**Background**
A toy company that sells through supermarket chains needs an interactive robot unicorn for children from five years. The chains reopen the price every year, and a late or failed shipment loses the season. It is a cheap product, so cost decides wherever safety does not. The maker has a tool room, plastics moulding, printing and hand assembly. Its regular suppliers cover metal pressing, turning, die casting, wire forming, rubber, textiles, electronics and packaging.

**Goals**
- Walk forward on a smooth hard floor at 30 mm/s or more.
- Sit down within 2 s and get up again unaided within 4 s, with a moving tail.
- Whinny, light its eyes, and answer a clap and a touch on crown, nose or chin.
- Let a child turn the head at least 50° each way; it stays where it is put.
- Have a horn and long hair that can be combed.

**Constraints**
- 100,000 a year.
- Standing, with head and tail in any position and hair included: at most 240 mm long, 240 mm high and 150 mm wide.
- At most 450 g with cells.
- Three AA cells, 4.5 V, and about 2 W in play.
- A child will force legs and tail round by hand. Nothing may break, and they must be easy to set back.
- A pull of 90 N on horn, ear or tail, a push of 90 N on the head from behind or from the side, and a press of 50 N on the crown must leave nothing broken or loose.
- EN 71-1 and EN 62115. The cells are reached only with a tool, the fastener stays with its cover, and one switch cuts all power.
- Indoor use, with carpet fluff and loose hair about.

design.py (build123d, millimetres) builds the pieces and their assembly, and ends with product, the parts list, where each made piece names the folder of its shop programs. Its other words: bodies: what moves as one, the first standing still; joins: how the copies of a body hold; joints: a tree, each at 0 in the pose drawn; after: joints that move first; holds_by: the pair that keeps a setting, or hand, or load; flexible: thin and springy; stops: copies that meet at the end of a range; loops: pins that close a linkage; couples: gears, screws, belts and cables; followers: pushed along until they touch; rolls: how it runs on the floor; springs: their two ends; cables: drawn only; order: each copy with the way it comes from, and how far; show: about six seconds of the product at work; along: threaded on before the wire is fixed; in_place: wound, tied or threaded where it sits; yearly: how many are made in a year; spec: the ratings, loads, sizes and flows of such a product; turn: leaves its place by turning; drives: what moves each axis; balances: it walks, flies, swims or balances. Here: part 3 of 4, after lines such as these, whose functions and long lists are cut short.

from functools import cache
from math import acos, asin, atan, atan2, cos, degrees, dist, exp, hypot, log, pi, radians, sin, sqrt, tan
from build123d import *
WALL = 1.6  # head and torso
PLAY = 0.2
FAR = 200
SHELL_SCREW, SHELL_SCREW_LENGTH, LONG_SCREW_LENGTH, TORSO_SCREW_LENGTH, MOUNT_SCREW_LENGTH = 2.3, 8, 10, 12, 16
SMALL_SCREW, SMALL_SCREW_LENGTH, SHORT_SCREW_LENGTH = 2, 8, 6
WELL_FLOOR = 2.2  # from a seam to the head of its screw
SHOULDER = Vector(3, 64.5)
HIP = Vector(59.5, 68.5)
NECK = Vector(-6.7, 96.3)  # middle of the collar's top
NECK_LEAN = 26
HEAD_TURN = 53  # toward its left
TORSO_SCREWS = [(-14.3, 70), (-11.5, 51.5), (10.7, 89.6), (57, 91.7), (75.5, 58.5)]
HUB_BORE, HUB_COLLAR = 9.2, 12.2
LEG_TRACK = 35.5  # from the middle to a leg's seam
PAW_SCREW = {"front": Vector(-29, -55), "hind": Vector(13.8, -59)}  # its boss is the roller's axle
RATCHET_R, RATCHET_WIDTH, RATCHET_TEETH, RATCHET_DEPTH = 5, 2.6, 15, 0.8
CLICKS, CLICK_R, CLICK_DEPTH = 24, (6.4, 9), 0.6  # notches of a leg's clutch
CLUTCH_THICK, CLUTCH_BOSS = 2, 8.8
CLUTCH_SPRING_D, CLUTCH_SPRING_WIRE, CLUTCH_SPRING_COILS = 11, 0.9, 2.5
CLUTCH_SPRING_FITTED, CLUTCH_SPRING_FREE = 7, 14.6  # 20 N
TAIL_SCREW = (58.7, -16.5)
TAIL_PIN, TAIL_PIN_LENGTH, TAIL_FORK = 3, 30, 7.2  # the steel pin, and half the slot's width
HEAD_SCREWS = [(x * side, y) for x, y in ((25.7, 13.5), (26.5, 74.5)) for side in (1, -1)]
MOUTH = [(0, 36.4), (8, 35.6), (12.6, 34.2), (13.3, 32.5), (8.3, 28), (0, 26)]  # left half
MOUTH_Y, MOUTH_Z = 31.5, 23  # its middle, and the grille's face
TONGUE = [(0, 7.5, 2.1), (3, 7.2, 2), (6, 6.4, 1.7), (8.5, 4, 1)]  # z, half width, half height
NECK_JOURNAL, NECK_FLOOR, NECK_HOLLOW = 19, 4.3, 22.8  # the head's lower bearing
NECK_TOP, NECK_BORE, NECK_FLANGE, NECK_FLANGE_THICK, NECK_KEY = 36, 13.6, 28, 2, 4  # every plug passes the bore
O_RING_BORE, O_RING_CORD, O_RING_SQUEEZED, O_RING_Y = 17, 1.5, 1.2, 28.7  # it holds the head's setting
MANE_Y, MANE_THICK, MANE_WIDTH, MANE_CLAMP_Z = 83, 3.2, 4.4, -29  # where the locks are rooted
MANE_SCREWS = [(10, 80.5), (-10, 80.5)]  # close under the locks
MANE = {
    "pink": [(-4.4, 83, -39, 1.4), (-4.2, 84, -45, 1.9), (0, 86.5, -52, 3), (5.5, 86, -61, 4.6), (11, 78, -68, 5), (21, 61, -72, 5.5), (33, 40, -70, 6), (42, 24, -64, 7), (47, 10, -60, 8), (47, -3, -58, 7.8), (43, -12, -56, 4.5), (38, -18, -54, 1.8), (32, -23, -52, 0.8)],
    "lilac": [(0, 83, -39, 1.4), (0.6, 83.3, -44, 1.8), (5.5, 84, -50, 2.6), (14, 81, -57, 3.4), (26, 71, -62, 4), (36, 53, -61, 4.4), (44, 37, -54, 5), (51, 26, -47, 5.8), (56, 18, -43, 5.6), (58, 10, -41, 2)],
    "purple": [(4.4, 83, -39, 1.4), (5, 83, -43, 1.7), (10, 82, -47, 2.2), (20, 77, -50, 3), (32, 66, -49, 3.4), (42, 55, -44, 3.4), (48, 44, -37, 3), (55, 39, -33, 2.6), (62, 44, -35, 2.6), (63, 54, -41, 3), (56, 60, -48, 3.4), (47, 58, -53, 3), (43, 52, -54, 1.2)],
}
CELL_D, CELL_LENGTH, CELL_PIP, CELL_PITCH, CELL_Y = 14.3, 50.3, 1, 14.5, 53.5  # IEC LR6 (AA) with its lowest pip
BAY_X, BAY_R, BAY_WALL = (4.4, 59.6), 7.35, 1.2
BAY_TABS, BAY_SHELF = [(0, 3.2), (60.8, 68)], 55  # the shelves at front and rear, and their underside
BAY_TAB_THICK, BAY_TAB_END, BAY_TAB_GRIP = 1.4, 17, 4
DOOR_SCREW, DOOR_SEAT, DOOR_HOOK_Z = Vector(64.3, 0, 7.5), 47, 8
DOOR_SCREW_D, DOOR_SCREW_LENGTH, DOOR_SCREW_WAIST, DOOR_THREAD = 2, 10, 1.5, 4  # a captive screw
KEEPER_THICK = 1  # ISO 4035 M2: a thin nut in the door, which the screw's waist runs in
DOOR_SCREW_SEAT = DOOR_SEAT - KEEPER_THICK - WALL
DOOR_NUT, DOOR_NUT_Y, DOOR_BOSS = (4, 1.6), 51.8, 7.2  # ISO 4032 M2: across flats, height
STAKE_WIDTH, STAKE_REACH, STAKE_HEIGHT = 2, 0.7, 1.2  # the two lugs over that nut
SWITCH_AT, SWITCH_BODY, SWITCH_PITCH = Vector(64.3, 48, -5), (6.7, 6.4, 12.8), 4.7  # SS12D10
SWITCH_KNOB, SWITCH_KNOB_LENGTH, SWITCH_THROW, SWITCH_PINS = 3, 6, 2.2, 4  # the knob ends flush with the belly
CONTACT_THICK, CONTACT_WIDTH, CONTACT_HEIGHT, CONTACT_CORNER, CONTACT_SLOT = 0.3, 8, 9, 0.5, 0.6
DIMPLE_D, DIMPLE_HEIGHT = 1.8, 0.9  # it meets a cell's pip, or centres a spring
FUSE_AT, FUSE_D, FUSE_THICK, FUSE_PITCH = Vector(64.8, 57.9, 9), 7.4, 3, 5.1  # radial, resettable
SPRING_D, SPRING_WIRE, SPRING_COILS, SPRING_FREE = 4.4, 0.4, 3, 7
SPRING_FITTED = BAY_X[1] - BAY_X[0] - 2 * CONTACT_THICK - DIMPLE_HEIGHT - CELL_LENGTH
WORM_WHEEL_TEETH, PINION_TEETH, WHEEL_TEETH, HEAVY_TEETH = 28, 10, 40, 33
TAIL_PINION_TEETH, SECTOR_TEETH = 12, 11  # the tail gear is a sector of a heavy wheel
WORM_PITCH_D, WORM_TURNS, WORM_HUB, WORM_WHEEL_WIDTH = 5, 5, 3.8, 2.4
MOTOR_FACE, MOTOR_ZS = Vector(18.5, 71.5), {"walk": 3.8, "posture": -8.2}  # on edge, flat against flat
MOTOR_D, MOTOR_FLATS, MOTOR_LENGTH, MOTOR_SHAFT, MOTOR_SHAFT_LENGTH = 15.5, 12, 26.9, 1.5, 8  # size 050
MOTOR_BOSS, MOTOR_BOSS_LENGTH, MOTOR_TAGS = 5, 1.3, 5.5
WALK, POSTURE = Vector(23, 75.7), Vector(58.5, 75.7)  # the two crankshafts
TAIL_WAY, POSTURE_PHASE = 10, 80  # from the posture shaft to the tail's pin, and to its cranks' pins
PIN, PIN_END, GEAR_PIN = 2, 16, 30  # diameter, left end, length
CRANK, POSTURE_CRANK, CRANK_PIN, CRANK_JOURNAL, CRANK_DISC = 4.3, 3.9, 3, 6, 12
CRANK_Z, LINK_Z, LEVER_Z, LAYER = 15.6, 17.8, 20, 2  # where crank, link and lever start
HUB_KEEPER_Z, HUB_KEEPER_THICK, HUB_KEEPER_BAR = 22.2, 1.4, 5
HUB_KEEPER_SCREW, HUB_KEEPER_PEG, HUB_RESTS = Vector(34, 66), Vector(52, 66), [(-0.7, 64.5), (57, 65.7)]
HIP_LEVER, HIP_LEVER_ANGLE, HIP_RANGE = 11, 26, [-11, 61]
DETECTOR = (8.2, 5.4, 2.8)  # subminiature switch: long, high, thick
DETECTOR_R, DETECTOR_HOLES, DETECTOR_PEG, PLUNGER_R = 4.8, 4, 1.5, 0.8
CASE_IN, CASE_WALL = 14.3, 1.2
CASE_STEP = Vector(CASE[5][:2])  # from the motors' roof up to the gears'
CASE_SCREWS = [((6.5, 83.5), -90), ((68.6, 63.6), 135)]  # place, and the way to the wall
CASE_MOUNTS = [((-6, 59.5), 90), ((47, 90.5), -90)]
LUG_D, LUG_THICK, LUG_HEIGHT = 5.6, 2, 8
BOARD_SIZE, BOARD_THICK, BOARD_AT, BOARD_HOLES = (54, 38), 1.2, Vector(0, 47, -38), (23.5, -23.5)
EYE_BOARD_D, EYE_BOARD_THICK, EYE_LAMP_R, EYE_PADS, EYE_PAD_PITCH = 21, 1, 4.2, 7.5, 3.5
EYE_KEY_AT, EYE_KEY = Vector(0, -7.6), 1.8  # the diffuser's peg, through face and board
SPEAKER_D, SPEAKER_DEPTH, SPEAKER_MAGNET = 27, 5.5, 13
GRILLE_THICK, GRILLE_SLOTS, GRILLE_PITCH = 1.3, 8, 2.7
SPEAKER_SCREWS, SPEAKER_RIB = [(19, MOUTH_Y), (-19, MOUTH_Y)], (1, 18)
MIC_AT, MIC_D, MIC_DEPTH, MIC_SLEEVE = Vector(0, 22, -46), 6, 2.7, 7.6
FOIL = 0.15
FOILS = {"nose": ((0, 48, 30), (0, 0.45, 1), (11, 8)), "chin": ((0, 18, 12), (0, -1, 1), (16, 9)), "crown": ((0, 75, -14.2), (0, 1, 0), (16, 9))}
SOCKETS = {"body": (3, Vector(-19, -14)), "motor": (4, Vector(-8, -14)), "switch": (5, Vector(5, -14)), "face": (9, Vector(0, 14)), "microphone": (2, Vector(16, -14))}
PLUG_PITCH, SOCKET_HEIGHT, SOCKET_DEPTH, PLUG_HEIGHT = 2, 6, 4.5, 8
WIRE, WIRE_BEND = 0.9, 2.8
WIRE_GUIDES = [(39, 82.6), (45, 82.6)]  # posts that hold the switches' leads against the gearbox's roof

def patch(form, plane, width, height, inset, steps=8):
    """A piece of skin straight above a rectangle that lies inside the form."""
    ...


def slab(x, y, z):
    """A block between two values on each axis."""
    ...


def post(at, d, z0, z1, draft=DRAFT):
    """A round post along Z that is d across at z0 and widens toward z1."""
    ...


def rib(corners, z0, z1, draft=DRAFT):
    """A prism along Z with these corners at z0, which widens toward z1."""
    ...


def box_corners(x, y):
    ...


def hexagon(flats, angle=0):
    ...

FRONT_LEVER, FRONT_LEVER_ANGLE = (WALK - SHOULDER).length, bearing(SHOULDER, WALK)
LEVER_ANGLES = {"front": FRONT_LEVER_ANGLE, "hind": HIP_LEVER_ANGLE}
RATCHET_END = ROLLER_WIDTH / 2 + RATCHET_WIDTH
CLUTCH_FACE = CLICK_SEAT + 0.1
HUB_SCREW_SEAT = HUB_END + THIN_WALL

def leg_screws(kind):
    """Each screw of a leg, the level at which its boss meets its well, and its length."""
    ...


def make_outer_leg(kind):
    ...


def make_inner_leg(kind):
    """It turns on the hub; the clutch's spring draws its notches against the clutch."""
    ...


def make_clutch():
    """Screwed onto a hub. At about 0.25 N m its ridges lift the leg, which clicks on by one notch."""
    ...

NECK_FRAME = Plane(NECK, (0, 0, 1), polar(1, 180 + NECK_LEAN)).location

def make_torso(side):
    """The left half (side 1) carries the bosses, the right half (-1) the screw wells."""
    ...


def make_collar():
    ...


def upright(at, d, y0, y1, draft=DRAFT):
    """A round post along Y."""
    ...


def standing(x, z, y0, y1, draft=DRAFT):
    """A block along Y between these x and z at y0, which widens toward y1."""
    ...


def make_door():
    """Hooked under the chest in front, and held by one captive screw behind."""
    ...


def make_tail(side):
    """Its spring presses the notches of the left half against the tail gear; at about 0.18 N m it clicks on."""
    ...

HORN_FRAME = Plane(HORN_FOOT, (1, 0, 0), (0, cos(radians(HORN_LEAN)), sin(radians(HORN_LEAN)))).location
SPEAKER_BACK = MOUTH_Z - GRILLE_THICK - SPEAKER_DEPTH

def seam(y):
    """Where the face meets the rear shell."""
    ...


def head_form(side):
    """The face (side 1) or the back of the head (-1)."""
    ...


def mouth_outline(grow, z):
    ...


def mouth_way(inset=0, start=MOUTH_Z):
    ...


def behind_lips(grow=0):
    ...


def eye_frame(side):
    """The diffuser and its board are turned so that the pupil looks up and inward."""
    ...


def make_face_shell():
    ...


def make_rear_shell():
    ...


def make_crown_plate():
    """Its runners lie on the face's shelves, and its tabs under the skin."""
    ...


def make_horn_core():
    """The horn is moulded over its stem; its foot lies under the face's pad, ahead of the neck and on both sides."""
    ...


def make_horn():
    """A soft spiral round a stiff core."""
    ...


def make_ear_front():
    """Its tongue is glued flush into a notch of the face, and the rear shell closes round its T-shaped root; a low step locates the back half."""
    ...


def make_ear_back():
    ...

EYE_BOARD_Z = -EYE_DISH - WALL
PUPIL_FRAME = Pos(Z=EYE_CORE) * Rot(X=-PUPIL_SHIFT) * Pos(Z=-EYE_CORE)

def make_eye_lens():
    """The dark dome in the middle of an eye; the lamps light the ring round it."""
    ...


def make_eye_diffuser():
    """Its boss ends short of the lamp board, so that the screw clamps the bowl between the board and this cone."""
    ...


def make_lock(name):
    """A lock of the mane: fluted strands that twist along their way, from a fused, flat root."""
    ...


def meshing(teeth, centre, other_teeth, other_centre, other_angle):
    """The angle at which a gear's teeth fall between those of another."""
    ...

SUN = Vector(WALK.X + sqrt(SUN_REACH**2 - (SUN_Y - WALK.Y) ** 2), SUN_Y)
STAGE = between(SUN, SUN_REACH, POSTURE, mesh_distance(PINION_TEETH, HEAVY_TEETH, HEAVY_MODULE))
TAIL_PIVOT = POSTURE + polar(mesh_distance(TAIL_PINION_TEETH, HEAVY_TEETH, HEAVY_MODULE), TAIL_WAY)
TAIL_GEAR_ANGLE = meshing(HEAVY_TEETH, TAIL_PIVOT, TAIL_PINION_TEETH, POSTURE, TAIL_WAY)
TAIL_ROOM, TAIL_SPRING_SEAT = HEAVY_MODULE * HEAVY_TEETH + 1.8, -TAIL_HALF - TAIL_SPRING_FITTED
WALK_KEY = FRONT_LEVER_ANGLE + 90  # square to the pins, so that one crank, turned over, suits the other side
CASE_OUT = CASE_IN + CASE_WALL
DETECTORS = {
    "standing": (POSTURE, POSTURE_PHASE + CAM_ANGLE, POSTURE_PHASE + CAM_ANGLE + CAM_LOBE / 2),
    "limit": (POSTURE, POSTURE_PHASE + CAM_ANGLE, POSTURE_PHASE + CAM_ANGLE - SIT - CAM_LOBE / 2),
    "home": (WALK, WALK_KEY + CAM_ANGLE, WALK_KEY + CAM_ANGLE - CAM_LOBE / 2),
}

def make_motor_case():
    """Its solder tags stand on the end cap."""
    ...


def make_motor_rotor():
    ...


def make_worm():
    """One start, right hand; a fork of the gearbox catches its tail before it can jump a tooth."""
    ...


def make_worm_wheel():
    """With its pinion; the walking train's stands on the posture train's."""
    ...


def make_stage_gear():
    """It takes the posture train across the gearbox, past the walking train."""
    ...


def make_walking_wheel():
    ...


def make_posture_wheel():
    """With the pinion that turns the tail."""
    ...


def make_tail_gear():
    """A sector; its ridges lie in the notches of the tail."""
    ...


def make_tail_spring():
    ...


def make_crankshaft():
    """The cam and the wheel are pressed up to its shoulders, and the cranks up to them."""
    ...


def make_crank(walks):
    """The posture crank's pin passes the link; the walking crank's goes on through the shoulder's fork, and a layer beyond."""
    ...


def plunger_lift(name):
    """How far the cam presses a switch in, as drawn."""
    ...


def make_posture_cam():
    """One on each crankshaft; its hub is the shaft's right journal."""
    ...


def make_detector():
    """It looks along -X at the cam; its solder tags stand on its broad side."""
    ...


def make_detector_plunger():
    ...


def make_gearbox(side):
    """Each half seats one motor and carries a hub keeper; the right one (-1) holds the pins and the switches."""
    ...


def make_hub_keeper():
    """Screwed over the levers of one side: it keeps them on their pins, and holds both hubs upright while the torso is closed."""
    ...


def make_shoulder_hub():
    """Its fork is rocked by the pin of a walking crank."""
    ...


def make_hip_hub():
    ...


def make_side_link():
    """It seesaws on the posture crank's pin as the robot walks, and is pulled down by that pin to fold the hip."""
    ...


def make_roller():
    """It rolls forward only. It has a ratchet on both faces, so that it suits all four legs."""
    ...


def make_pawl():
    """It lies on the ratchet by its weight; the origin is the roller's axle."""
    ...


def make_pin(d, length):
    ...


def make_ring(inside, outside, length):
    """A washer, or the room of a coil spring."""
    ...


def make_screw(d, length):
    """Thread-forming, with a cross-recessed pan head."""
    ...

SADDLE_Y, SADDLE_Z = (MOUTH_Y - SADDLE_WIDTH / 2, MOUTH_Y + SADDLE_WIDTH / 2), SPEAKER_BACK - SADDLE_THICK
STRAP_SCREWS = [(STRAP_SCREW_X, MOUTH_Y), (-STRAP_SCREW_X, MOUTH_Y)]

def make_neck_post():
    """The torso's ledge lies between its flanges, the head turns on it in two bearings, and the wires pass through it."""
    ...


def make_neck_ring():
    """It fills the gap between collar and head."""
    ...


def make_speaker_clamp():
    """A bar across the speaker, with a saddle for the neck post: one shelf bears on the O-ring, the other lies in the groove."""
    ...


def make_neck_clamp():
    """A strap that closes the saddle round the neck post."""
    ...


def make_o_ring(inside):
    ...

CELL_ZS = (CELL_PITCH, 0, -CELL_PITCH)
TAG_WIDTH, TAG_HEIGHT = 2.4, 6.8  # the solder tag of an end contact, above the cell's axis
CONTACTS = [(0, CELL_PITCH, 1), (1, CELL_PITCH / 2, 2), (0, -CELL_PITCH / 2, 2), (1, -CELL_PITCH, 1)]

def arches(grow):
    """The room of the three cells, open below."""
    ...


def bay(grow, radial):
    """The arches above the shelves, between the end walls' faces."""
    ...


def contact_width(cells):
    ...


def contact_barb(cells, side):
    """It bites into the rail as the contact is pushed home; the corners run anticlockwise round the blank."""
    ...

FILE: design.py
def tag_notches():
    """They bare the solder tags of the end contacts."""
    ends = [(BAY_X[end], 2 * end - 1, middle) for end, middle, cells in CONTACTS if cells == 1]
    return [standing((wall - outward * 0.9, wall + outward * 2), (middle - 1.6, middle + 1.6), CELL_Y + CONTACT_HEIGHT / 2 + 0.05, CELL_Y + 10) for wall, outward, middle in ends]


def switch_wire_way():
    x, y, z = SWITCH_AT
    return standing((x - 1.4, x + 1.4), (z - SWITCH_PITCH - 0.9, z + SWITCH_PITCH + 0.9), y + SWITCH_BODY[1], CELL_Y + 10)


def nut_pocket(floor, top, grow=0):
    """A nut is pressed in from above, and the door's screw draws it against the floor."""
    return Pos(DOOR_SCREW) * Rot(X=-90) * rib(hexagon(DOOR_NUT[0] - 0.06 + 2 * grow), floor - grow, top, 0.5)


@cache
def make_nut(height):
    with BuildPart() as nut:
        with BuildSketch():
            RegularPolygon(DOOR_NUT[0] / 2, 6, major_radius=False)
            Circle(DOOR_SCREW_D / 2, mode=Mode.SUBTRACT)
        extrude(amount=height)
    return nut.part


@cache
def make_door_screw():
    """Only its end is threaded; undone, it slides on its waist until the thread meets the keeper."""
    with BuildPart() as screw:
        add(make_screw(DOOR_SCREW_D, DOOR_SCREW_LENGTH))
        add(post((0, 0), 2 * DOOR_SCREW_D, 0, -DOOR_SCREW_LENGTH, 0), mode=Mode.SUBTRACT)
        add([post((0, 0), DOOR_SCREW_WAIST, 0, -DOOR_SCREW_LENGTH + 1, 0), post((0, 0), DOOR_SCREW_D, DOOR_THREAD - DOOR_SCREW_LENGTH, -DOOR_SCREW_LENGTH, 0)])
        chamfer(screw.edges().sort_by(Axis.Z)[0], 0.25)
    return screw.part


@cache
def moulded_cell_box():
    """Three arches between two end walls, on shelves that the torso's halves grip."""
    low, (wide, high, long), (x, y, z) = CELL_Y - CONTACT_HEIGHT / 2, SWITCH_BODY, SWITCH_AT
    with BuildPart() as box:
        add(bay(BAY_WALL, BAY_WALL))
        for wall, outward in zip(BAY_X, (-1, 1)):  # roofs over the contacts
            add(standing((wall + outward * 0.6, wall - outward * 1.7), (-CELL_PITCH, CELL_PITCH), CELL_Y + CONTACT_HEIGHT / 2 + 1.3, BAY_SHELF + 1))
        add(bay(0, 0), mode=Mode.SUBTRACT)
        for wall, outward in zip(BAY_X, (-1, 1)):
            add(standing((wall + outward * 0.14, wall + outward * (BAY_WALL + 0.02)), (-20, 20), low, BAY_SHELF, 0.56))
        add([slab(x_range, (BAY_SHELF, BAY_SHELF + BAY_TAB_THICK), (-BAY_TAB_END, BAY_TAB_END)) for x_range in BAY_TABS])
        for end, middle, cells in CONTACTS:
            wall, inward, half = BAY_X[end], 1 - 2 * end, contact_width(cells) / 2
            for side in (1, -1):  # the rails that a contact is pushed into
                rail = standing((wall - inward * 0.6, wall + inward * (CONTACT_SLOT + 0.75)), (middle + side * (half - 0.6), middle + side * (half + 1.3)), low, CELL_Y + 8, 0.5)
                add(rail - (slab((0, FAR), (BAY_SHELF + 1, FAR), (-FAR, FAR)) - arches(0.5)))
            slot = (wall + inward * 0.01, wall + inward * (CONTACT_SLOT - 0.1))
            add(standing(slot, (middle - half - 0.03, middle + half + 0.03), CELL_Y + CONTACT_HEIGHT / 2 + 0.05, low, 0.5), mode=Mode.SUBTRACT)
        add(upright(DOOR_SCREW, DOOR_BOSS, DOOR_SEAT, BAY_SHELF))
        add([upright(DOOR_SCREW, DOOR_SCREW_D + 0.4, DOOR_NUT_Y - 1.4, DOOR_SEAT, 12), upright(DOOR_SCREW, DOOR_SCREW_D + 0.4, DOOR_SEAT, DOOR_NUT_Y, 0)], mode=Mode.SUBTRACT)
        add(nut_pocket(DOOR_NUT_Y, BAY_SHELF + 2), mode=Mode.SUBTRACT)
        add(standing((BAY_X[1] + 0.6, x + wide / 2 + 1.2), (z - long / 2 - 1.2, z + long / 2 + 1.2), low, BAY_SHELF + BAY_TAB_THICK))
        add(standing((x - wide / 2 - 0.08, x + wide / 2 + 0.08), (z - long / 2 - 0.08, z + long / 2 + 0.08), y + high, y), mode=Mode.SUBTRACT)
        for side in (1, -1):  # flats under the shoulders' hubs
            add(standing((-1, BAY_X[0] + 6), (side * (LEVER_Z - 0.6), side * 30), SHOULDER.Y - HUB_BORE / 2 - 0.2, FAR / 2), mode=Mode.SUBTRACT)
        add([switch_wire_way(), *tag_notches()], mode=Mode.SUBTRACT)
    return box.part


@cache
def make_cell_box():
    """A hot punch stakes two lugs from the pocket's wall over the door's nut, which the screw then cannot push out."""
    seat, top, flat = DOOR_NUT_Y + DOOR_NUT[1], BAY_SHELF + BAY_TAB_THICK, DOOR_NUT[0] / 2
    bite = STAKE_REACH * STAKE_HEIGHT / (top - seat - STAKE_HEIGHT)
    x = (DOOR_SCREW.X - STAKE_WIDTH / 2, DOOR_SCREW.X + STAKE_WIDTH / 2)
    with BuildPart() as box:
        add(moulded_cell_box())
        for side in (1, -1):
            z = (DOOR_SCREW.Z + side * (flat - STAKE_REACH), DOOR_SCREW.Z + side * (flat + bite))
            add(slab(x, (seat, seat + STAKE_HEIGHT), z))
            add(slab(x, (seat + STAKE_HEIGHT, top), z), mode=Mode.SUBTRACT)
    return box.part


def dimples(cells):
    return [((k - (cells - 1) / 2) * CELL_PITCH, 0) for k in range(cells)]


@cache
def make_contact(cells):
    """A double contact links two cells; a single one has a solder tag."""
    foot = DIMPLE_D + 2 * DIMPLE_HEIGHT
    with BuildPart() as contact:
        with BuildSketch() as blank:
            Rectangle(contact_width(cells), CONTACT_HEIGHT)
            if cells == 1:
                Rectangle(TAG_WIDTH, TAG_HEIGHT, align=(Align.CENTER, Align.MIN))
            fillet(blank.vertices(), CONTACT_CORNER)
            for side in (1, -1):
                Polygon(*contact_barb(cells, side), align=None)
        extrude(amount=CONTACT_THICK)
        add([post(at, foot, CONTACT_THICK, CONTACT_THICK + DIMPLE_HEIGHT, -45) for at in dimples(cells)])
        add([post(at, foot, 0, DIMPLE_HEIGHT, -45) for at in dimples(cells)], mode=Mode.SUBTRACT)
    return contact.part


@cache
def make_small_spring():
    """It stands round a dimple, and presses on a cell."""
    return make_ring(SPRING_D - 2 * SPRING_WIRE, SPRING_D, SPRING_FITTED)


@cache
def make_clutch_spring():
    return make_ring(CLUTCH_SPRING_D - 2 * CLUTCH_SPRING_WIRE, CLUTCH_SPRING_D, CLUTCH_SPRING_FITTED)


@cache
def make_fuse():
    """It lies flat on the cell box's rear shelf, with its leads toward -Z."""
    with BuildPart() as fuse:
        add(upright(Vector(), FUSE_D, -FUSE_THICK / 2, FUSE_THICK / 2, 0))
        fillet(fuse.edges().filter_by(GeomType.CIRCLE), 0.8)
        add([post((side * FUSE_PITCH / 2, 0), 0.5, 0, -FUSE_D / 2 - 2, 0) for side in (1, -1)])
    return fuse.part


@cache
def make_cell():
    with BuildPart() as cell:
        add(post((0, 0), CELL_D, 0, CELL_LENGTH - CELL_PIP, 0))
        chamfer(cell.edges().filter_by(GeomType.CIRCLE), 0.4)
        add(post((0, 0), 5.1, CELL_LENGTH - CELL_PIP, CELL_LENGTH, 0))
    return cell.part


@cache
def make_switch():
    wide, high, long = SWITCH_BODY
    with BuildPart() as switch:
        add(slab((-wide / 2, wide / 2), (0, high), (-long / 2, long / 2)))
        add([slab((-0.6, 0.6), (high, high + SWITCH_PINS), (z - 0.25, z + 0.25)) for z in (-SWITCH_PITCH, 0, SWITCH_PITCH)])
        reach = (SWITCH_KNOB + SWITCH_THROW) / 2
        add(slab((-SWITCH_KNOB / 2 - 0.05, SWITCH_KNOB / 2 + 0.05), (0, 2), (-reach, reach)), mode=Mode.SUBTRACT)
    return switch.part


@cache
def make_switch_slider():
    with BuildPart() as slider:
        add(slab((-SWITCH_KNOB / 2, SWITCH_KNOB / 2), (-SWITCH_KNOB_LENGTH, 1.95), (-SWITCH_KNOB / 2, SWITCH_KNOB / 2)))
    return slider.part


# ================================================================ mouth, sound, touch and boards
CLAMP_THICK, CLAMP_WIDTH = 2, 6.4


@cache
def make_mouth():
    """The ribbed grille behind the lips, with the tongue, and the speaker's cup on its back."""
    back, middle = MOUTH_Z - GRILLE_THICK, (0, MOUTH_Y)
    with BuildPart() as mouth:
        add(post(middle, SPEAKER_D + 2.5, MOUTH_Z, SPEAKER_BACK))
        with BuildSketch(Plane.XY.offset(SPEAKER_BACK)), Locations(middle):
            SlotCenterToCenter(2 * SPEAKER_SCREWS[0][0], CLAMP_WIDTH)
        extrude(amount=GRILLE_THICK)
        add(post(middle, SPEAKER_D + 0.1, back, SPEAKER_BACK - 1), mode=Mode.SUBTRACT)
        add([post(at, SHELL_SCREW + 0.25, SPEAKER_BACK, back, 0) for at in SPEAKER_SCREWS], mode=Mode.SUBTRACT)
        with BuildSketch(Plane.XY.offset(back)), Locations((0, MOUTH_Y + 1.7)), GridLocations(GRILLE_PITCH, 0, GRILLE_SLOTS, 1):
            SlotOverall(5, 1.2, rotation=90)
        extrude(amount=GRILLE_THICK, mode=Mode.SUBTRACT)
        lining = Solid.make_loft([mouth_outline(1.5, MOUTH_Z), mouth_outline(1.1, MOUTH_Z + 11)], ruled=True)
        add((lining & behind_lips(-0.1)) - mouth_way(0.1, MOUTH_Z - 1))
        floor = MOUTH[-1][1] - 0.5
        tongue = [Pos(0, floor + high, MOUTH_Z + z) * Wire.make_ellipse(wide, high) for z, wide, high in TONGUE]
        add(Solid.make_loft(tongue))
    return mouth.part


@cache
def make_speaker():
    """Its rim faces +Z at the origin; the solder pads lie on its back."""
    with BuildPart() as speaker:
        with BuildSketch(Plane.XZ):
            rim, magnet = SPEAKER_D / 2, SPEAKER_MAGNET / 2
            Polygon((0, -0.6), (magnet - 2, -1.6), (rim - 1.2, -0.4), (rim - 1.2, 0), (rim, 0), (rim, -2.4), (magnet, -3), (magnet, -SPEAKER_DEPTH), (0, -SPEAKER_DEPTH), align=None)
        revolve(axis=Axis.Z)
        add(slab((-4, 4), (magnet + 1.5, rim - 1.5), (-2.4, -3.4)))
    return speaker.part


@cache
def make_mane_clamp():
    """A bar with a screw at each end."""
    span = 2 * MANE_SCREWS[0][0]
    with BuildPart() as clamp:
        with BuildSketch():
            SlotCenterToCenter(span, CLAMP_WIDTH)
            with GridLocations(span, 0, 2, 1):
                Circle((SHELL_SCREW + 0.25) / 2, mode=Mode.SUBTRACT)
        extrude(amount=CLAMP_THICK)
    return clamp.part


@cache
def make_microphone():
    with BuildPart() as microphone:
        add(post((0, 0), MIC_D, 0, MIC_DEPTH, 0))
        add([slab((x - 0.5, x + 0.5), (-1, 1), (MIC_DEPTH, MIC_DEPTH + 0.3)) for x in (1, -1)])
    return microphone.part


@cache
def make_microphone_sleeve():
    with BuildPart() as sleeve:
        add(post((0, 0), MIC_SLEEVE + 0.2, 0, MIC_DEPTH + 0.8, 0))
        add([post((0, 0), MIC_D - 0.1, 0.8, MIC_DEPTH + 0.8, 0), post((0, 0), 3, 0, 1, 0)], mode=Mode.SUBTRACT)
    return sleeve.part


def foil_skin(zone):
    middle, way, size = FOILS[zone]
    return patch(head_form(1), Plane(middle, (1, 0, 0), way), *size, WALL + 0.02, steps=4)


@cache
def make_foil(zone):
    """A touch electrode, stuck inside the shell."""
    with BuildPart() as foil:
        add(Solid.extrude(foil_skin(zone), Vector(FOILS[zone][1]).normalized() * -FOIL))
    return foil.part


@cache
def make_main_board():
    with BuildPart() as board:
        with BuildSketch():
            RectangleRounded(*BOARD_SIZE, 3)
            with Locations(*((x, 0) for x in BOARD_HOLES)):
                Circle((SHELL_SCREW + 0.3) / 2, mode=Mode.SUBTRACT)
        extrude(amount=BOARD_THICK)
    return board.part


@cache
def make_eye_board():
    with BuildPart() as board:
        with BuildSketch():
            Circle(EYE_BOARD_D / 2)
            Circle((SMALL_SCREW + PLAY) / 2, mode=Mode.SUBTRACT)
            with Locations(EYE_KEY_AT):
                Circle((EYE_KEY + PLAY) / 2, mode=Mode.SUBTRACT)
        extrude(amount=EYE_BOARD_THICK)
    return board.part


def plug_outline(ways, grow):
    half = (ways - 1) * PLUG_PITCH / 2 + 1.45 + grow
    return box_corners((-half, half), (-SOCKET_DEPTH / 2 + 0.5 - grow, SOCKET_DEPTH / 2 - 0.5 + grow))


def plug_key(ways, grow, top):
    half = (ways - 1) * PLUG_PITCH / 2 - 0.3 + grow
    return slab((-half, half), (0, SOCKET_DEPTH / 2 + grow), (1.6, top))


@cache
def make_socket(ways):
    """JST PH, upright."""
    with BuildPart() as socket:
        add(rib(plug_outline(ways, 0.5), 0, SOCKET_HEIGHT, 0))
        add([rib(plug_outline(ways, -0.02), 1.6, SOCKET_HEIGHT, 0), plug_key(ways, 0.05, SOCKET_HEIGHT)], mode=Mode.SUBTRACT)
    return socket.part


@cache
def make_plug(ways):
    with BuildPart() as plug:
        add([rib(plug_outline(ways, 0), 1.6, PLUG_HEIGHT, 0), plug_key(ways, 0, PLUG_HEIGHT)])
        add(rib(plug_outline(ways, 0.4), SOCKET_HEIGHT + 0.8, PLUG_HEIGHT, 0))
    return plug.part


@cache
def make_right(make_left, *kind):
    """The right-hand twin of a leg's shell."""
    return mirror(make_left(*kind), Plane.XY)


@cache
def make_right_ear(make_left):
    return mirror(make_left(), Plane.YZ)


# ================================================================ places
SIDE = Plane.XZ.location
NECK_AT = SIDE * NECK_FRAME
HEAD = NECK_AT * Rot(Y=HEAD_TURN)
FLIP = Rot(X=180)
PIVOTS = {"front": SHOULDER, "hind": HIP}
CORNERS = [(kind, side) for kind in PIVOTS for side in (1, -1)]


def at(point, z=0, angle=0, side=1):
    """A place in the side frame; side -1 turns a piece over for the right-hand side."""
    return SIDE * Pos(Vector(point)) * Pos(Z=z) * Rot(Z=angle) * Rot(X=90 - 90 * side)


def leg_at(kind, side):
    return at(PIVOTS[kind], side * LEG_TRACK)


def clutch_at(kind, side):
    return at(PIVOTS[kind], side * LEG_TRACK, LEVER_ANGLES[kind], side)


def leg_screw_at(kind, side, k):
    place, level, _ = leg_screws(kind)[k]
    return at(PIVOTS[kind] + place, side * (LEG_TRACK + level - WELL_FLOOR), 0, -side)


def roller_at(kind, side):
    return leg_at(kind, side) * Pos(PAW_SCREW[kind])


def pawl_at(kind, side):
    return roller_at(kind, side) * Pos(Z=side * (RATCHET_END - RATCHET_WIDTH / 2 + PLAY / 2))


def eye_at(side):
    return HEAD * eye_frame(side)


STAGE_ANGLE = meshing(PINION_TEETH, STAGE, HEAVY_TEETH, POSTURE, POSTURE_PHASE)
SUN_ANGLES = {"walk": meshing(PINION_TEETH, SUN, WHEEL_TEETH, WALK, WALK_KEY), "posture": meshing(PINION_TEETH, SUN, WHEEL_TEETH, STAGE, STAGE_ANGLE)}
WORM_ANGLES = {train: -90 - (angle + 90) * WORM_WHEEL_TEETH - 180 * WORM_TURNS for train, angle in SUN_ANGLES.items()}
MOTORS_AT = {train: at(MOTOR_FACE, z) * Rot(Y=90) for train, z in MOTOR_ZS.items()}
SHAFTS_AT = {"walk": at(WALK, 0, WALK_KEY), "posture": at(POSTURE, 0, POSTURE_PHASE)}
DETECTORS_AT = {name: at(shaft, -CASE_IN, angle) for name, (shaft, _, angle) in DETECTORS.items()}
DOOR_SCREW_AT = SIDE * Pos(DOOR_SCREW) * Rot(X=-90)
BOARD = HEAD * Pos(BOARD_AT)
SOCKETS_AT = {name: BOARD * Pos(spot.X, spot.Y, BOARD_THICK) for name, (_, spot) in SOCKETS.items()}
SPEAKER_AT = HEAD * Pos(0, MOUTH_Y, MOUTH_Z - GRILLE_THICK)
EYE_BOARDS_AT = [eye_at(side) * Pos(Z=EYE_BOARD_Z - EYE_BOARD_THICK) for side in (1, -1)]


def bay_end(end, z, off=0):
    """On an end wall of the cell box, looking in."""
    return SIDE * Pos(BAY_X[end], CELL_Y, z) * Rot(Y=90 - 180 * end) * Pos(Z=off)


MINUS_ENDS = list(zip((0, 1, 0), CELL_ZS))


# ================================================================ wiring
def spot(place, *point):
    return list((place * Pos(*point) if point else place).position)


def way(place, *direction):
    return list(Vector(spot(place, *direction)) - place.position)


def wire(colour, *runs):
    """A wire from corner to corner, with round bends; each run is a body, a frame and corners in that frame."""
    corners = [(body, Vector(spot(frame, *corner))) for body, frame, run in runs for corner in run]
    ways = [(b - a).normalized() for (_, a), (_, b) in zip(corners, corners[1:])]
    through = [(*corners[0], ways[0])]
    for (body, corner), before, after in zip(corners[1:], ways, ways[1:]):
        reach = max(WIRE_BEND * tan(radians(before.get_angle(after)) / 2), 0.5)
        through += [(body, corner - before * reach, before), (body, corner + after * reach, after)]
    through.append((*corners[-1], ways[-1]))
    return {"d": WIRE, "finish": colour + " plastic", "through": [[body, list(point), list(direction)] for body, point, direction in through]}


def plugged(name, pin, lift=9):
    """The last run of a wire, into its pin of a plug."""
    x = (pin - (SOCKETS[name][0] + 1) / 2) * PLUG_PITCH
    return "head", SOCKETS_AT[name], [(x, 0, PLUG_HEIGHT + lift), (x, 0, PLUG_HEIGHT)]


def service_loop(side, k):
    """Slack in a cheek: with it, every plug reaches its socket while the rear shell stands 50 mm behind the face."""
    return "head", HEAD, [(side * x, y, z + k * WIRE) for x, y, z in ((18, 44, -14), (35, 42, -18), (34, 26, -20), (20, 23, -22))]


def up_the_neck(name, pin, x, z, height):
    """From a corner at this height over the floor, through the neck post, to a plug."""
    foot = (height - NECK.Y + z * sin(radians(NECK_LEAN))) / cos(radians(NECK_LEAN))
    through = ("torso", NECK_AT, [(x, foot, z), (x, NECK_FLOOR, z)]), ("head", HEAD, [(x, NECK_TOP + 10 + z / 2, z)])
    return *through, service_loop(-1, round(x + 4)), plugged(name, pin, 7)


def harness():
    top, valley, tag = CASE_STEP.Y + CASE_WALL + 1.5, CELL_Y + 7.3, CELL_Y + TAG_HEIGHT - 0.8
    beside, (x, y, z) = CASE_OUT + 1, SWITCH_AT
    pins = y + SWITCH_BODY[1] + SWITCH_PINS - 0.6
    rear, front = (tuple(FUSE_AT + (side * FUSE_PITCH / 2, 0, -FUSE_D / 2 - 2)) for side in (1, -1))
    yield wire("red", ("torso", SIDE, [(BAY_X[1], tag, -CELL_PITCH), (rear[0], tag, -CELL_PITCH), rear]))
    yield wire("red", ("torso", SIDE, [front, (x, pins, z + SWITCH_PITCH)]))
    along = [(x, pins, z), (x - 2, valley, z), (BAY_X[1] - 5, valley, -CELL_PITCH / 2), (2, valley, -CELL_PITCH / 2), (2, valley, -beside), (3, top, -beside)]
    yield wire("red", ("torso", SIDE, along), *up_the_neck("body", 1, -4, -2, top))
    along = [(BAY_X[0], tag, CELL_PITCH), (2.4, tag + 2, beside), (3, top, beside)]
    yield wire("black", ("torso", SIDE, along), *up_the_neck("body", 3, 4, -2, top))
    x, y = MOTOR_FACE.X - MOTOR_LENGTH - 1, MOTOR_FACE.Y
    for k, middle in enumerate(MOTOR_ZS.values()):
        inward, round_boss = 2 * k - 1, middle + (2 * k - 1) * (MOTOR_BOSS / 2 + WIRE)
        yield wire("orange", ("torso", SIDE, [(x, y + MOTOR_TAGS, middle), (x, top, middle)]), *up_the_neck("motor", 2 * k + 1, -3 * inward, 2, top))
        along = [(x, y - MOTOR_TAGS, middle), (x, y - 2, round_boss), (x, top, round_boss)]
        yield wire("brown", ("torso", SIDE, along), *up_the_neck("motor", 2 * k + 2, -inward, 2, top))
    level, notch = -10.6, CASE_STEP.Y + 3
    starts = {"standing": [], "limit": [(STAGE.X + 4.5, 70), (STAGE.X + 4, 84)], "home": []}
    common = [(DETECTOR_R + DETECTOR[1] - 1.5, 3.4, DETECTOR[2] + 1.2)]
    yield wire("black", ("torso", DETECTORS_AT["limit"], common), ("torso", SIDE, [(STAGE.X + 12, 70, level + 1), (STAGE.X + 6, 74, level + 1)]), ("torso", DETECTORS_AT["standing"], common))
    for k, (name, y, colour) in enumerate((("standing", -3.4, "yellow"), ("limit", -3.4, "green"), ("standing", 3.4, "black"), ("home", -3.4, "violet"), ("home", 3.4, "grey"))):
        roof = [(WIRE_GUIDES[1][0] + 2, 86 - WIRE * k), (WIRE_GUIDES[0][0] - 10, 86 - WIRE * k)] if name != "home" else []
        along = [(*corner, level) for corner in (*starts[name], *roof, (CASE_STEP.X + 5, notch), (CASE_STEP.X - 5, notch))]
        yield wire(colour, ("torso", DETECTORS_AT[name], [(common[0][0], y, common[0][2])]), ("torso", SIDE, along), *up_the_neck("switch", k + 1, WIRE * (k - 2), 0, top + 1))
    for board, first in zip(EYE_BOARDS_AT, (8, 1)):
        for k, (x, colour) in enumerate(((EYE_PAD_PITCH / 2, "red"), (-EYE_PAD_PITCH / 2, "black"))):
            yield wire(colour, ("head", board, [(x, EYE_PADS, 0), (x, EYE_PADS, -7)]), service_loop(1, first + k), plugged("face", first + k))
    for pin, x in ((3, -2.5), (4, 2.5)):
        yield wire("white", ("head", SPEAKER_AT, [(x, 10, -3.4), (x, 10, -9)]), service_loop(1, pin), plugged("face", pin))
    for pin, (zone, reach, past) in enumerate((("chin", 5, [(24, 20, 4), (24, 40, 2)]), ("nose", 6, [(4, 50, 8)]), ("crown", 10, [])), 5):
        outward = Vector(FOILS[zone][1]).normalized()
        start = foil_skin(zone).position_at(0.5, 0.5) - outward * FOIL
        yield wire("blue", ("head", HEAD, [tuple(start), tuple(start - outward * reach), *past]), service_loop(1, pin), plugged("face", pin))
    for pin, x, colour in ((1, -1, "red"), (2, 1, "black")):
        yield wire(colour, ("head", HEAD * Pos(MIC_AT), [(x, 0, MIC_DEPTH + 1.1), (x, 0, 24)]), plugged("microphone", pin, 7))


if __name__ == "__main__":
    shell_screw, small_screw = make_screw(SHELL_SCREW, SHELL_SCREW_LENGTH), make_screw(SMALL_SCREW, SMALL_SCREW_LENGTH)
    short_screw, long_screw = make_screw(SMALL_SCREW, SHORT_SCREW_LENGTH), make_screw(SHELL_SCREW, LONG_SCREW_LENGTH)
    assembly = Compound(children=[
        SIDE * make_torso(1),  # Left torso-1
        SIDE * make_torso(-1),  # Right torso-1
        *[at(place, -WELL_FLOOR, side=-1) * make_screw(SHELL_SCREW, TORSO_SCREW_LENGTH) for place in TORSO_SCREWS],  # Torso screw
        NECK_AT * make_collar(),  # Collar-1
        NECK_AT * make_neck_post(),  # Neck post-1
        NECK_AT * Pos(Y=PLAY / 4) * Rot(X=-90) * make_neck_ring(),  # Neck ring-1
        NECK_AT * Pos(Y=O_RING_Y) * Rot(X=90) * make_o_ring(O_RING_BORE),  # Neck O-ring-1
        SIDE * make_door(),  # Cell door-1
        DOOR_SCREW_AT * Pos(Z=DOOR_SCREW_SEAT) * FLIP * make_door_screw(),  # Door screw-1
        DOOR_SCREW_AT * Pos(Z=DOOR_SEAT - KEEPER_THICK) * make_nut(KEEPER_THICK),  # Screw keeper-1
        DOOR_SCREW_AT * Pos(Z=DOOR_NUT_Y) * make_nut(DOOR_NUT[1]),  # Door nut-1
        SIDE * make_cell_box(),  # Cell box-1
        SIDE * Pos(FUSE_AT) * make_fuse(),  # Fuse-1
        *[bay_end(end, z) * make_contact(1) for end, z, cells in CONTACTS if cells == 1],  # End contact
        *[bay_end(end, z) * make_contact(2) for end, z, cells in CONTACTS if cells == 2],  # Double contact
        *[bay_end(end, z, CONTACT_THICK) * make_small_spring() for end, z in MINUS_ENDS],  # Contact spring
        *[bay_end(end, z, CONTACT_THICK + SPRING_FITTED) * make_cell() for end, z in MINUS_ENDS],  # Cell
        SIDE * Pos(SWITCH_AT) * make_switch(),  # Power switch-1
        SIDE * Pos(SWITCH_AT) * Pos(Z=SWITCH_THROW / 2) * make_switch_slider(),  # Switch slider-1
        SIDE * make_gearbox(1),  # Left gearbox-1
        SIDE * make_gearbox(-1),  # Right gearbox-1
        *[at(place, -LUG_THICK, side=-1) * shell_screw for place, _ in CASE_SCREWS],  # Gearbox screw
        *[at(place, -LUG_THICK, side=-1) * make_screw(SHELL_SCREW, MOUNT_SCREW_LENGTH) for place, _ in CASE_MOUNTS],  # Mount screw
        *[place * make_motor_case() for place in MOTORS_AT.values()],  # Motor
        *[place * make_motor_rotor() for place in MOTORS_AT.values()],  # Motor rotor
        *[place * Rot(Z=WORM_ANGLES[train]) * make_worm() for train, place in MOTORS_AT.items()],  # Worm
        *[at(place, PIN_END - GEAR_PIN) * make_pin(PIN, GEAR_PIN) for place in (SUN, STAGE)],  # Gear pin
        *[at(SUN, z, SUN_ANGLES[train]) * make_worm_wheel() for train, z in MOTOR_ZS.items()],  # Worm wheel
        at(STAGE, 0, STAGE_ANGLE) * make_stage_gear(),  # Stage gear-1
        *[place * make_crankshaft() for place in SHAFTS_AT.values()],  # Crankshaft
        *[place * make_posture_cam() for place in SHAFTS_AT.values()],  # Posture cam
        SHAFTS_AT["walk"] * make_walking_wheel(),  # Walking wheel-1
        SHAFTS_AT["posture"] * make_posture_wheel(),  # Posture wheel-1
        *[at(WALK, 0, WALK_KEY, side) * make_crank(True) for side in (1, -1)],  # Walking crank
        *[at(POSTURE, 0, POSTURE_PHASE, side) * make_crank(False) for side in (1, -1)],  # Posture crank
        *[place * make_detector() for place in DETECTORS_AT.values()],  # Posture switch
        *[place * Pos(X=plunger_lift(name)) * make_detector_plunger() for name, place in DETECTORS_AT.items()],  # Switch plunger
        *[at(Vector(), side * (LINK_Z + LAYER / 2)) * make_side_link() for side in (1, -1)],  # Side link
        *[at(SHOULDER, 0, FRONT_LEVER_ANGLE, side) * make_shoulder_hub() for side in (1, -1)],  # Shoulder hub
        *[at(HIP, 0, HIP_LEVER_ANGLE, side) * make_hip_hub() for side in (1, -1)],  # Hip hub
        *[at(Vector(), side * (HUB_KEEPER_Z + HUB_KEEPER_THICK / 2)) * make_hub_keeper() for side in (1, -1)],  # Hub keeper

        *[at(HUB_KEEPER_SCREW, side * (HUB_KEEPER_Z + HUB_KEEPER_THICK), 0, side) * short_screw for side in (1, -1)],  # Keeper screw
        *[clutch_at(kind, side) * make_clutch() for kind, side in CORNERS],  # Clutch
        *[clutch_at(kind, side) * Pos(Z=CLUTCH_FACE + CLUTCH_THICK) * make_clutch_spring() for kind, side in CORNERS],  # Clutch spring
        leg_at("front", 1) * make_outer_leg("front"),  # Left front leg outer-1
        leg_at("front", 1) * make_inner_leg("front"),  # Left front leg inner-1
        leg_at("front", -1) * make_right(make_outer_leg, "front"),  # Right front leg outer-1
        leg_at("front", -1) * make_right(make_inner_leg, "front"),  # Right front leg inner-1
        leg_at("hind", 1) * make_outer_leg("hind"),  # Left hind leg outer-1
        leg_at("hind", 1) * make_inner_leg("hind"),  # Left hind leg inner-1
        leg_at("hind", -1) * make_right(make_outer_leg, "hind"),  # Right hind leg outer-1
        leg_at("hind", -1) * make_right(make_inner_leg, "hind"),  # Right hind leg inner-1
        *[roller_at(kind, side) * make_roller() for kind, side in CORNERS],  # Roller
        *[pawl_at(kind, side) * make_pawl() for kind, side in CORNERS],  # Pawl
        *[leg_screw_at(*corner, 0) * short_screw for corner in CORNERS],  # Thigh screw
        *[leg_screw_at(*corner, k) * small_screw for corner in CORNERS for k in (1, 2)],  # Leg screw
        *[clutch_at(kind, side) * Pos(Z=HUB_SCREW_SEAT) * small_screw for kind, side in CORNERS],  # Hub screw
        at(TAIL_PIVOT) * make_tail(1),  # Left tail-1
        at(TAIL_PIVOT) * make_tail(-1),  # Right tail-1
        at(TAIL_PIVOT + TAIL_SCREW, -WELL_FLOOR, side=-1) * short_screw,  # Tail screw-1
        at(TAIL_PIVOT, -TAIL_PIN_LENGTH / 2) * make_pin(TAIL_PIN, TAIL_PIN_LENGTH),  # Tail pin-1
        at(TAIL_PIVOT, 0, TAIL_GEAR_ANGLE) * make_tail_gear(),  # Tail gear-1
        at(TAIL_PIVOT, TAIL_SPRING_SEAT) * make_tail_spring(),  # Tail spring-1
        HEAD * make_face_shell(),  # Face-1
        HEAD * make_rear_shell(),  # Rear head shell-1
        *[HEAD * Pos(x, y, seam(y) - WELL_FLOOR) * FLIP * shell_screw for x, y in HEAD_SCREWS],  # Head screw
        HEAD * make_crown_plate(),  # Crown plate-1
        HEAD * HORN_FRAME * make_horn(),  # Horn-1
        HEAD * HORN_FRAME * make_horn_core(),  # Horn core-1
        HEAD * make_ear_front(),  # Left ear front-1
        HEAD * make_ear_back(),  # Left ear back-1
        HEAD * make_right_ear(make_ear_front),  # Right ear front-1
        HEAD * make_right_ear(make_ear_back),  # Right ear back-1
        *[eye_at(side) * make_eye_diffuser() for side in (1, -1)],  # Eye diffuser
        *[eye_at(side) * PUPIL_FRAME * make_eye_lens() for side in (1, -1)],  # Eye lens
        *[place * make_eye_board() for place in EYE_BOARDS_AT],  # Eye board
        *[place * FLIP * short_screw for place in EYE_BOARDS_AT],  # Eye screw
        HEAD * make_mouth(),  # Mouth-1
        SPEAKER_AT * make_speaker(),  # Speaker-1
        HEAD * make_speaker_clamp(),  # Speaker clamp-1
        *[HEAD * Pos(x, y, SADDLE_Z) * FLIP * long_screw for x, y in SPEAKER_SCREWS],  # Speaker screw
        HEAD * make_neck_clamp(),  # Neck clamp-1
        *[HEAD * Pos(x, y, -WELL_FLOOR) * FLIP * long_screw for x, y in STRAP_SCREWS],  # Neck screw
        HEAD * make_foil("nose"),  # Nose foil-1
        HEAD * make_foil("chin"),  # Chin foil-1
        HEAD * make_foil("crown"),  # Crown foil-1
        HEAD * make_lock("pink"),  # Pink lock-1
        HEAD * make_lock("lilac"),  # Lilac lock-1
        HEAD * make_lock("purple"),  # Purple lock-1
        HEAD * Pos(0, MANE_SCREWS[0][1], MANE_CLAMP_Z) * make_mane_clamp(),  # Mane clamp-1
        *[HEAD * Pos(x, y, MANE_CLAMP_Z + CLAMP_THICK) * shell_screw for x, y in MANE_SCREWS],  # Mane screw
        HEAD * Pos(MIC_AT) * make_microphone_sleeve(),  # Microphone sleeve-1
        HEAD * Pos(MIC_AT) * Pos(Z=0.8) * make_microphone(),  # Microphone-1
        BOARD * make_main_board(),  # Main board-1
        *[BOARD * Pos(x, 0, BOARD_THICK) * shell_screw for x in BOARD_HOLES],  # Board screw
        SOCKETS_AT["body"] * make_socket(SOCKETS["body"][0]),  # Body socket-1
        SOCKETS_AT["motor"] * make_socket(SOCKETS["motor"][0]),  # Motor socket-1
        SOCKETS_AT["switch"] * make_socket(SOCKETS["switch"][0]),  # Switch socket-1
        SOCKETS_AT["face"] * make_socket(SOCKETS["face"][0]),  # Face socket-1
        SOCKETS_AT["microphone"] * make_socket(SOCKETS["microphone"][0]),  # Microphone socket-1
        SOCKETS_AT["body"] * make_plug(SOCKETS["body"][0]),  # Body plug-1
        SOCKETS_AT["motor"] * make_plug(SOCKETS["motor"][0]),  # Motor plug-1
        SOCKETS_AT["switch"] * make_plug(SOCKETS["switch"][0]),  # Switch plug-1
        SOCKETS_AT["face"] * make_plug(SOCKETS["face"][0]),  # Face plug-1
        SOCKETS_AT["microphone"] * make_plug(SOCKETS["microphone"][0]),  # Microphone plug-1
    ])


# ================================================================ product
WHITE, PINK, NATURAL = "#f6f3f1 plastic", "#eebbdc plastic", "#ece8dc plastic"
LEFT, RIGHT, UP, DOWN, FORWARD = [0, -1, 0], [0, 1, 0], [0, 0, 1], [0, 0, -1], [-1, 0, 0]
FACING, BEHIND, NECK_UP = way(HEAD, 0, 0, 1), way(HEAD, 0, 0, -1), way(HEAD, 0, 1, 0)
HANDS = {1: "left", -1: "right"}
LEG_NAMES = [f"{HANDS[side]} {kind} leg" for kind, side in CORNERS]
LEG_JOINTS = [f"{HANDS[side]} {'shoulder' if kind == 'front' else 'hip'}" for kind, side in CORNERS]
HUBS = ["Shoulder hub-1", "Shoulder hub-2", "Hip hub-1", "Hip hub-2"]
SPRUNG = ["End contact-1", "Double contact-1", "Double contact-2"]  # the plates that carry a spring
STRIDE = degrees(asin(CRANK / FRONT_LEVER))
WALK_RATIO = WORM_WHEEL_TEETH * WHEEL_TEETH / PINION_TEETH
POSTURE_RATIO = WALK_RATIO * HEAVY_TEETH / PINION_TEETH
TAIL_RATIO = TAIL_PINION_TEETH / HEAVY_TEETH
MOTOR_RPM, MOTOR_RATED, MOTOR_STALL = 9000, 0.001, 0.004  # N m
WALK_EFFICIENCY, POSTURE_EFFICIENCY = 0.36, 0.32
CLICK_RANGES = [[-77, 95], [-77, 85], [-219, 60], [-150, 60]]  # until a leg meets the next leg, the face, the rump or the mane


def made(name, material, finish):
    return {name: {"folder": name.lower().replace(" ", "_"), "material": material, "finish": finish}}


def copies(name, count, first=1):
    return [f"{name}-{k}" for k in range(first, first + count)]


def put(names, direction, travel):
    return {"put": [names] if isinstance(names, str) else names, "from": direction, "travel": travel}


def hinge(name, on, moves, place, axis=RIGHT, **more):
    return {"name": name, "type": "hinge", "on": on, "moves": moves, "at": spot(place), "axis": axis, **more}


def leg_screw_copies(k):
    return [f"Thigh screw-{k + 1}", *copies("Leg screw", 2, 2 * k + 1)]


def side_steps(k, outward):
    """The link and the hubs of one side are laid on the gearbox, and shut in by their keeper."""
    return [put(f"{name}-{k}", outward, 22) for name in ("Side link", "Shoulder hub", "Hip hub", "Hub keeper", "Keeper screw")]


def leg_steps(k):
    """A leg is closed round its clutch and roller; the clutch is screwed onto the hub through the leg's hole."""
    name, (outward, inward) = LEG_NAMES[k].capitalize(), ((LEFT, RIGHT), (RIGHT, LEFT))[k % 2]
    inside = [f"{piece}-{k + 1}" for piece in ("Clutch spring", "Clutch", "Pawl", "Roller")]
    steps = [{"put": [f"{name} outer-1"]}, *(put(copy, inward, 20) for copy in (*inside, f"{name} inner-1", leg_screw_copies(k)))]
    return [{"group": LEG_NAMES[k], "steps": steps}, put("@" + LEG_NAMES[k], outward, 30), put(f"Hub screw-{k + 1}", outward, 25)]


def click_joint(k):
    """A leg is set by hand on its hub: it lifts toward the torso, and turns from notch to notch."""
    (kind, side), name = CORNERS[k], LEG_JOINTS[k] + " click"
    return {
        "name": name, "type": "turn-slide", "on": LEG_JOINTS[k] + " hub", "moves": LEG_NAMES[k], "at": spot(leg_at(kind, side)), "axis": RIGHT,
        "range": {"slide": sorted((0, side * CLICK_DEPTH)), "turn": CLICK_RANGES[k]}, "after": {name + ".slide": side * CLICK_DEPTH},
        "holds_by": [f"Clutch-{k + 1}", f"{LEG_NAMES[k].capitalize()} inner-1"], "lifted": True,
    }


def eye_steps(k, side):
    outward, inward = way(eye_at(side), 0, 0, 1), way(eye_at(side), 0, 0, -1)
    return [put(f"Eye diffuser-{k}", outward, 20), put(f"Eye lens-{k}", outward, 15), put(f"Eye board-{k}", inward, 30), put(f"Eye screw-{k}", inward, 30)]


WHITE_SHELLS = ["Collar", "Face", "Rear head shell", "Crown plate", "Left tail", "Right tail", "Speaker clamp", "Neck clamp", "Mane clamp", "Horn core"]
WHITE_SHELLS += [f"{leg.capitalize()} {half}" for leg in LEG_NAMES for half in ("outer", "inner")]
WHITE_SHELLS += [f"{hand} ear {half}" for hand in ("Left", "Right") for half in ("front", "back")]
ACETAL = ["Worm", "Stage gear", "Walking wheel", "Tail gear", "Clutch", "Walking crank", "Posture crank", "Posture cam", "Shoulder hub", "Hip hub", "Roller", "Pawl"]
SHELL_SCREWS = ["Gearbox screw", "Head screw", "Mane screw", "Board screw"]
MOTOR = f"brushed DC motor, size 050 ({MOTOR_D} x {MOTOR_FLATS} x {MOTOR_LENGTH}), 3 to 4.5 V, 9000 rpm, 0.3 A, with one knurled shaft end and suppression capacitors"
SLIDE_SWITCH, DETECTOR_SWITCH = f"slide switch SS12D10G{SWITCH_KNOB_LENGTH}, 3 A 250 V", "subminiature detector switch, normally open, 0.1 A 30 V"

pieces = {}
for names, material, finish in [
    (WHITE_SHELLS, "ABS", WHITE),
    (["Left torso", "Right torso", "Cell door", "Cell box"], "ABS", PINK),
    (["Neck post", "Neck ring"], "PA6", "#d98fb0 plastic"),
    (["Left gearbox", "Right gearbox", "Hub keeper"], "ABS", "light grey plastic"),
    (ACETAL, "acetal (POM)", NATURAL),
    (["Worm wheel", "Posture wheel", "Side link"], "PA6", "#e4dcc0 plastic"),
    (["Horn"], "TPE", "#f56f82 plastic"),
    (["Mouth"], "ABS", "#7a1a20 plastic"),
    (["Eye lens"], "PC", "#17171c plastic"),
    (["Eye diffuser"], "PC", "#aeb4dc plastic"),
    (["End contact", "Double contact"], "brass C260", "nickel"),
    (["Contact spring", "Clutch spring", "Tail spring"], "spring steel", "nickel"),
    (["Crankshaft"], "zinc", "zinc steel"),
    (["Main board"], "FR4", "green plastic"),
    (["Eye board"], "FR4", "white plastic"),
]:
    for name in names:
        pieces |= made(name, material, finish)
pieces["Cell box"]["set"] = True

product = {
    "name": "Interactive robot unicorn",
    "yearly": 100000,
    "pieces": {
        **pieces,
        **{name: {"bought": f"TAPPING {SHELL_SCREW}x{SHELL_SCREW_LENGTH}"} for name in SHELL_SCREWS},
        **{name: {"bought": f"TAPPING {SMALL_SCREW}x{SMALL_SCREW_LENGTH}"} for name in ("Leg screw", "Hub screw")},
        **{name: {"bought": f"TAPPING {SMALL_SCREW}x{SHORT_SCREW_LENGTH}"} for name in ("Thigh screw", "Tail screw", "Eye screw", "Keeper screw")},
        **{name: {"bought": f"TAPPING {SHELL_SCREW}x{LONG_SCREW_LENGTH}"} for name in ("Speaker screw", "Neck screw")},
        "Torso screw": {"bought": f"TAPPING {SHELL_SCREW}x{TORSO_SCREW_LENGTH}"},
        "Mount screw": {"bought": f"TAPPING {SHELL_SCREW}x{MOUNT_SCREW_LENGTH}"},
        **{name: {"bought": f"ISO2338 {d}x{length}"} for name, d, length in (("Gear pin", PIN, GEAR_PIN), ("Tail pin", TAIL_PIN, TAIL_PIN_LENGTH))},
        "Door screw": {
            "bought": f"captive screw M{DOOR_SCREW_D} x {DOOR_SCREW_LENGTH}, cross-recessed pan head, waisted shank", "finish": "nickel", "material": "steel", "grams": 0.3,
            "threads": [{"male": True, "d": DOOR_SCREW_D, "pitch": 0.4, "from": [0, 0, DOOR_THREAD - DOOR_SCREW_LENGTH], "to": [0, 0, -DOOR_SCREW_LENGTH]}],
        },
        "Screw keeper": {"bought": f"ISO4035 M{DOOR_SCREW_D}"},
        "Door nut": {"bought": f"ISO4032 M{DOOR_SCREW_D}"},
        "Fuse": {"bought": "radial resettable fuse (PTC), 0.9 A 16 V", "finish": "yellow plastic", "material": "PA6", "grams": 0.2},
        "Neck O-ring": {"bought": f"ORING {O_RING_BORE}x{O_RING_CORD}"},
        "Cell": {"bought": "CELL AA", "grams": 23},
        "Motor": {"bought": MOTOR, "finish": "zinc steel", "material": "steel", "grams": 16.5},
        "Motor rotor": {"bought": MOTOR, "finish": "steel", "material": "steel", "grams": 0.5},
        "Power switch": {"bought": SLIDE_SWITCH, "finish": "nickel", "material": "steel", "grams": 1.2},
        "Switch slider": {"bought": SLIDE_SWITCH, "finish": "black plastic", "material": "PA6", "grams": 0.1},
        "Posture switch": {"bought": DETECTOR_SWITCH, "finish": "black plastic", "material": "PA6", "grams": 0.2},
        "Switch plunger": {"bought": DETECTOR_SWITCH, "finish": "white plastic", "material": "acetal (POM)", "grams": 0.01},
        "Speaker": {"bought": f"speaker {SPEAKER_D} mm, 8 ohm 0.5 W", "finish": "zinc steel", "material": "steel", "grams": 5},
        "Microphone": {"bought": f"electret microphone {MIC_D} x {MIC_DEPTH}", "finish": "aluminium", "material": "aluminium", "grams": 0.2},
        "Microphone sleeve": {"bought": f"rubber holder for a {MIC_D} mm microphone", "finish": "black rubber", "material": "rubber", "grams": 0.1},
        **{f"{zone.capitalize()} foil": {"bought": f"adhesive copper foil {w} x {h}", "finish": "copper", "material": "copper", "grams": 0.1, "flexible": True} for zone, (_, _, (w, h)) in FOILS.items()},
        **{f"{name.capitalize()} lock": {"bought": f"hank of nylon doll's hair, {name}", "finish": colour + " fabric", "material": "fabric", "grams": grams} for name, colour, grams in (("pink", "#f79ad8", 4), ("lilac", "#e2a6f2", 2), ("purple", "#c494ea", 1.5))},
        **{f"{name.capitalize()} socket": {"bought": f"JST B{ways}B-PH-K socket, 2 A", "finish": "white plastic", "material": "PA6", "grams": 0.05 * ways} for name, (ways, _) in SOCKETS.items()},
        **{f"{name.capitalize()} plug": {"bought": f"JST PHR-{ways} plug, 2 A", "finish": NATURAL, "material": "PA6", "grams": 0.05 * ways} for name, (ways, _) in SOCKETS.items()},
    },
    "bodies": {
        "torso": ["Left torso-1"],
        "head": [
            *(f"{name}-1" for name in ("Face", "Rear head shell", "Crown plate", "Horn", "Horn core", "Mouth", "Speaker", "Speaker clamp", "Neck clamp", "Mane clamp", "Microphone", "Microphone sleeve", "Main board")),
            *(f"{name}-1" for name in WHITE_SHELLS if " ear " in name),
            *(copy for name in ("Eye diffuser", "Eye lens", "Eye board", "Eye screw", "Speaker screw", "Neck screw", "Mane screw", "Board screw") for copy in copies(name, 2)),
            *(f"{zone.capitalize()} foil-1" for zone in FOILS),
            *(f"{name.capitalize()} lock-1" for name in MANE),
            *(f"{name.capitalize()} {half}-1" for name in SOCKETS for half in ("socket", "plug")),
            *copies("Head screw", len(HEAD_SCREWS)),
        ],
        "tail": ["Left tail-1", "Right tail-1", "Tail screw-1"],
        "tail gear": ["Tail gear-1"],
        **{f"{joint} hub": [HUBS[k], f"Clutch-{k + 1}", f"Hub screw-{k + 1}", f"Clutch spring-{k + 1}"] for k, joint in enumerate(LEG_JOINTS)},
        **{leg: [f"{leg.capitalize()} outer-1", f"{leg.capitalize()} inner-1", *leg_screw_copies(k)] for k, leg in enumerate(LEG_NAMES)},
        **{f"{leg} roller": [f"Roller-{k}"] for k, leg in enumerate(LEG_NAMES, 1)},
        **{f"{leg} pawl": [f"Pawl-{k}"] for k, leg in enumerate(LEG_NAMES, 1)},
        "left link": ["Side link-1"],
        "right link": ["Side link-2"],
        "walking shaft": ["Crankshaft-1", "Walking wheel-1", "Posture cam-1", *copies("Walking crank", 2)],
        "posture shaft": ["Crankshaft-2", "Posture wheel-1", "Posture cam-2", *copies("Posture crank", 2)],
        **{f"{train} rotor": [f"Motor rotor-{k}", f"Worm-{k}"] for k, train in enumerate(MOTOR_ZS, 1)},
        **{f"{train} worm wheel": [f"Worm wheel-{k}"] for k, train in enumerate(MOTOR_ZS, 1)},
        "stage gear": ["Stage gear-1"],
        **{f"{name} plunger": [f"Switch plunger-{k}"] for k, name in enumerate(DETECTORS, 1)},
        "slider": ["Switch slider-1"],
    },
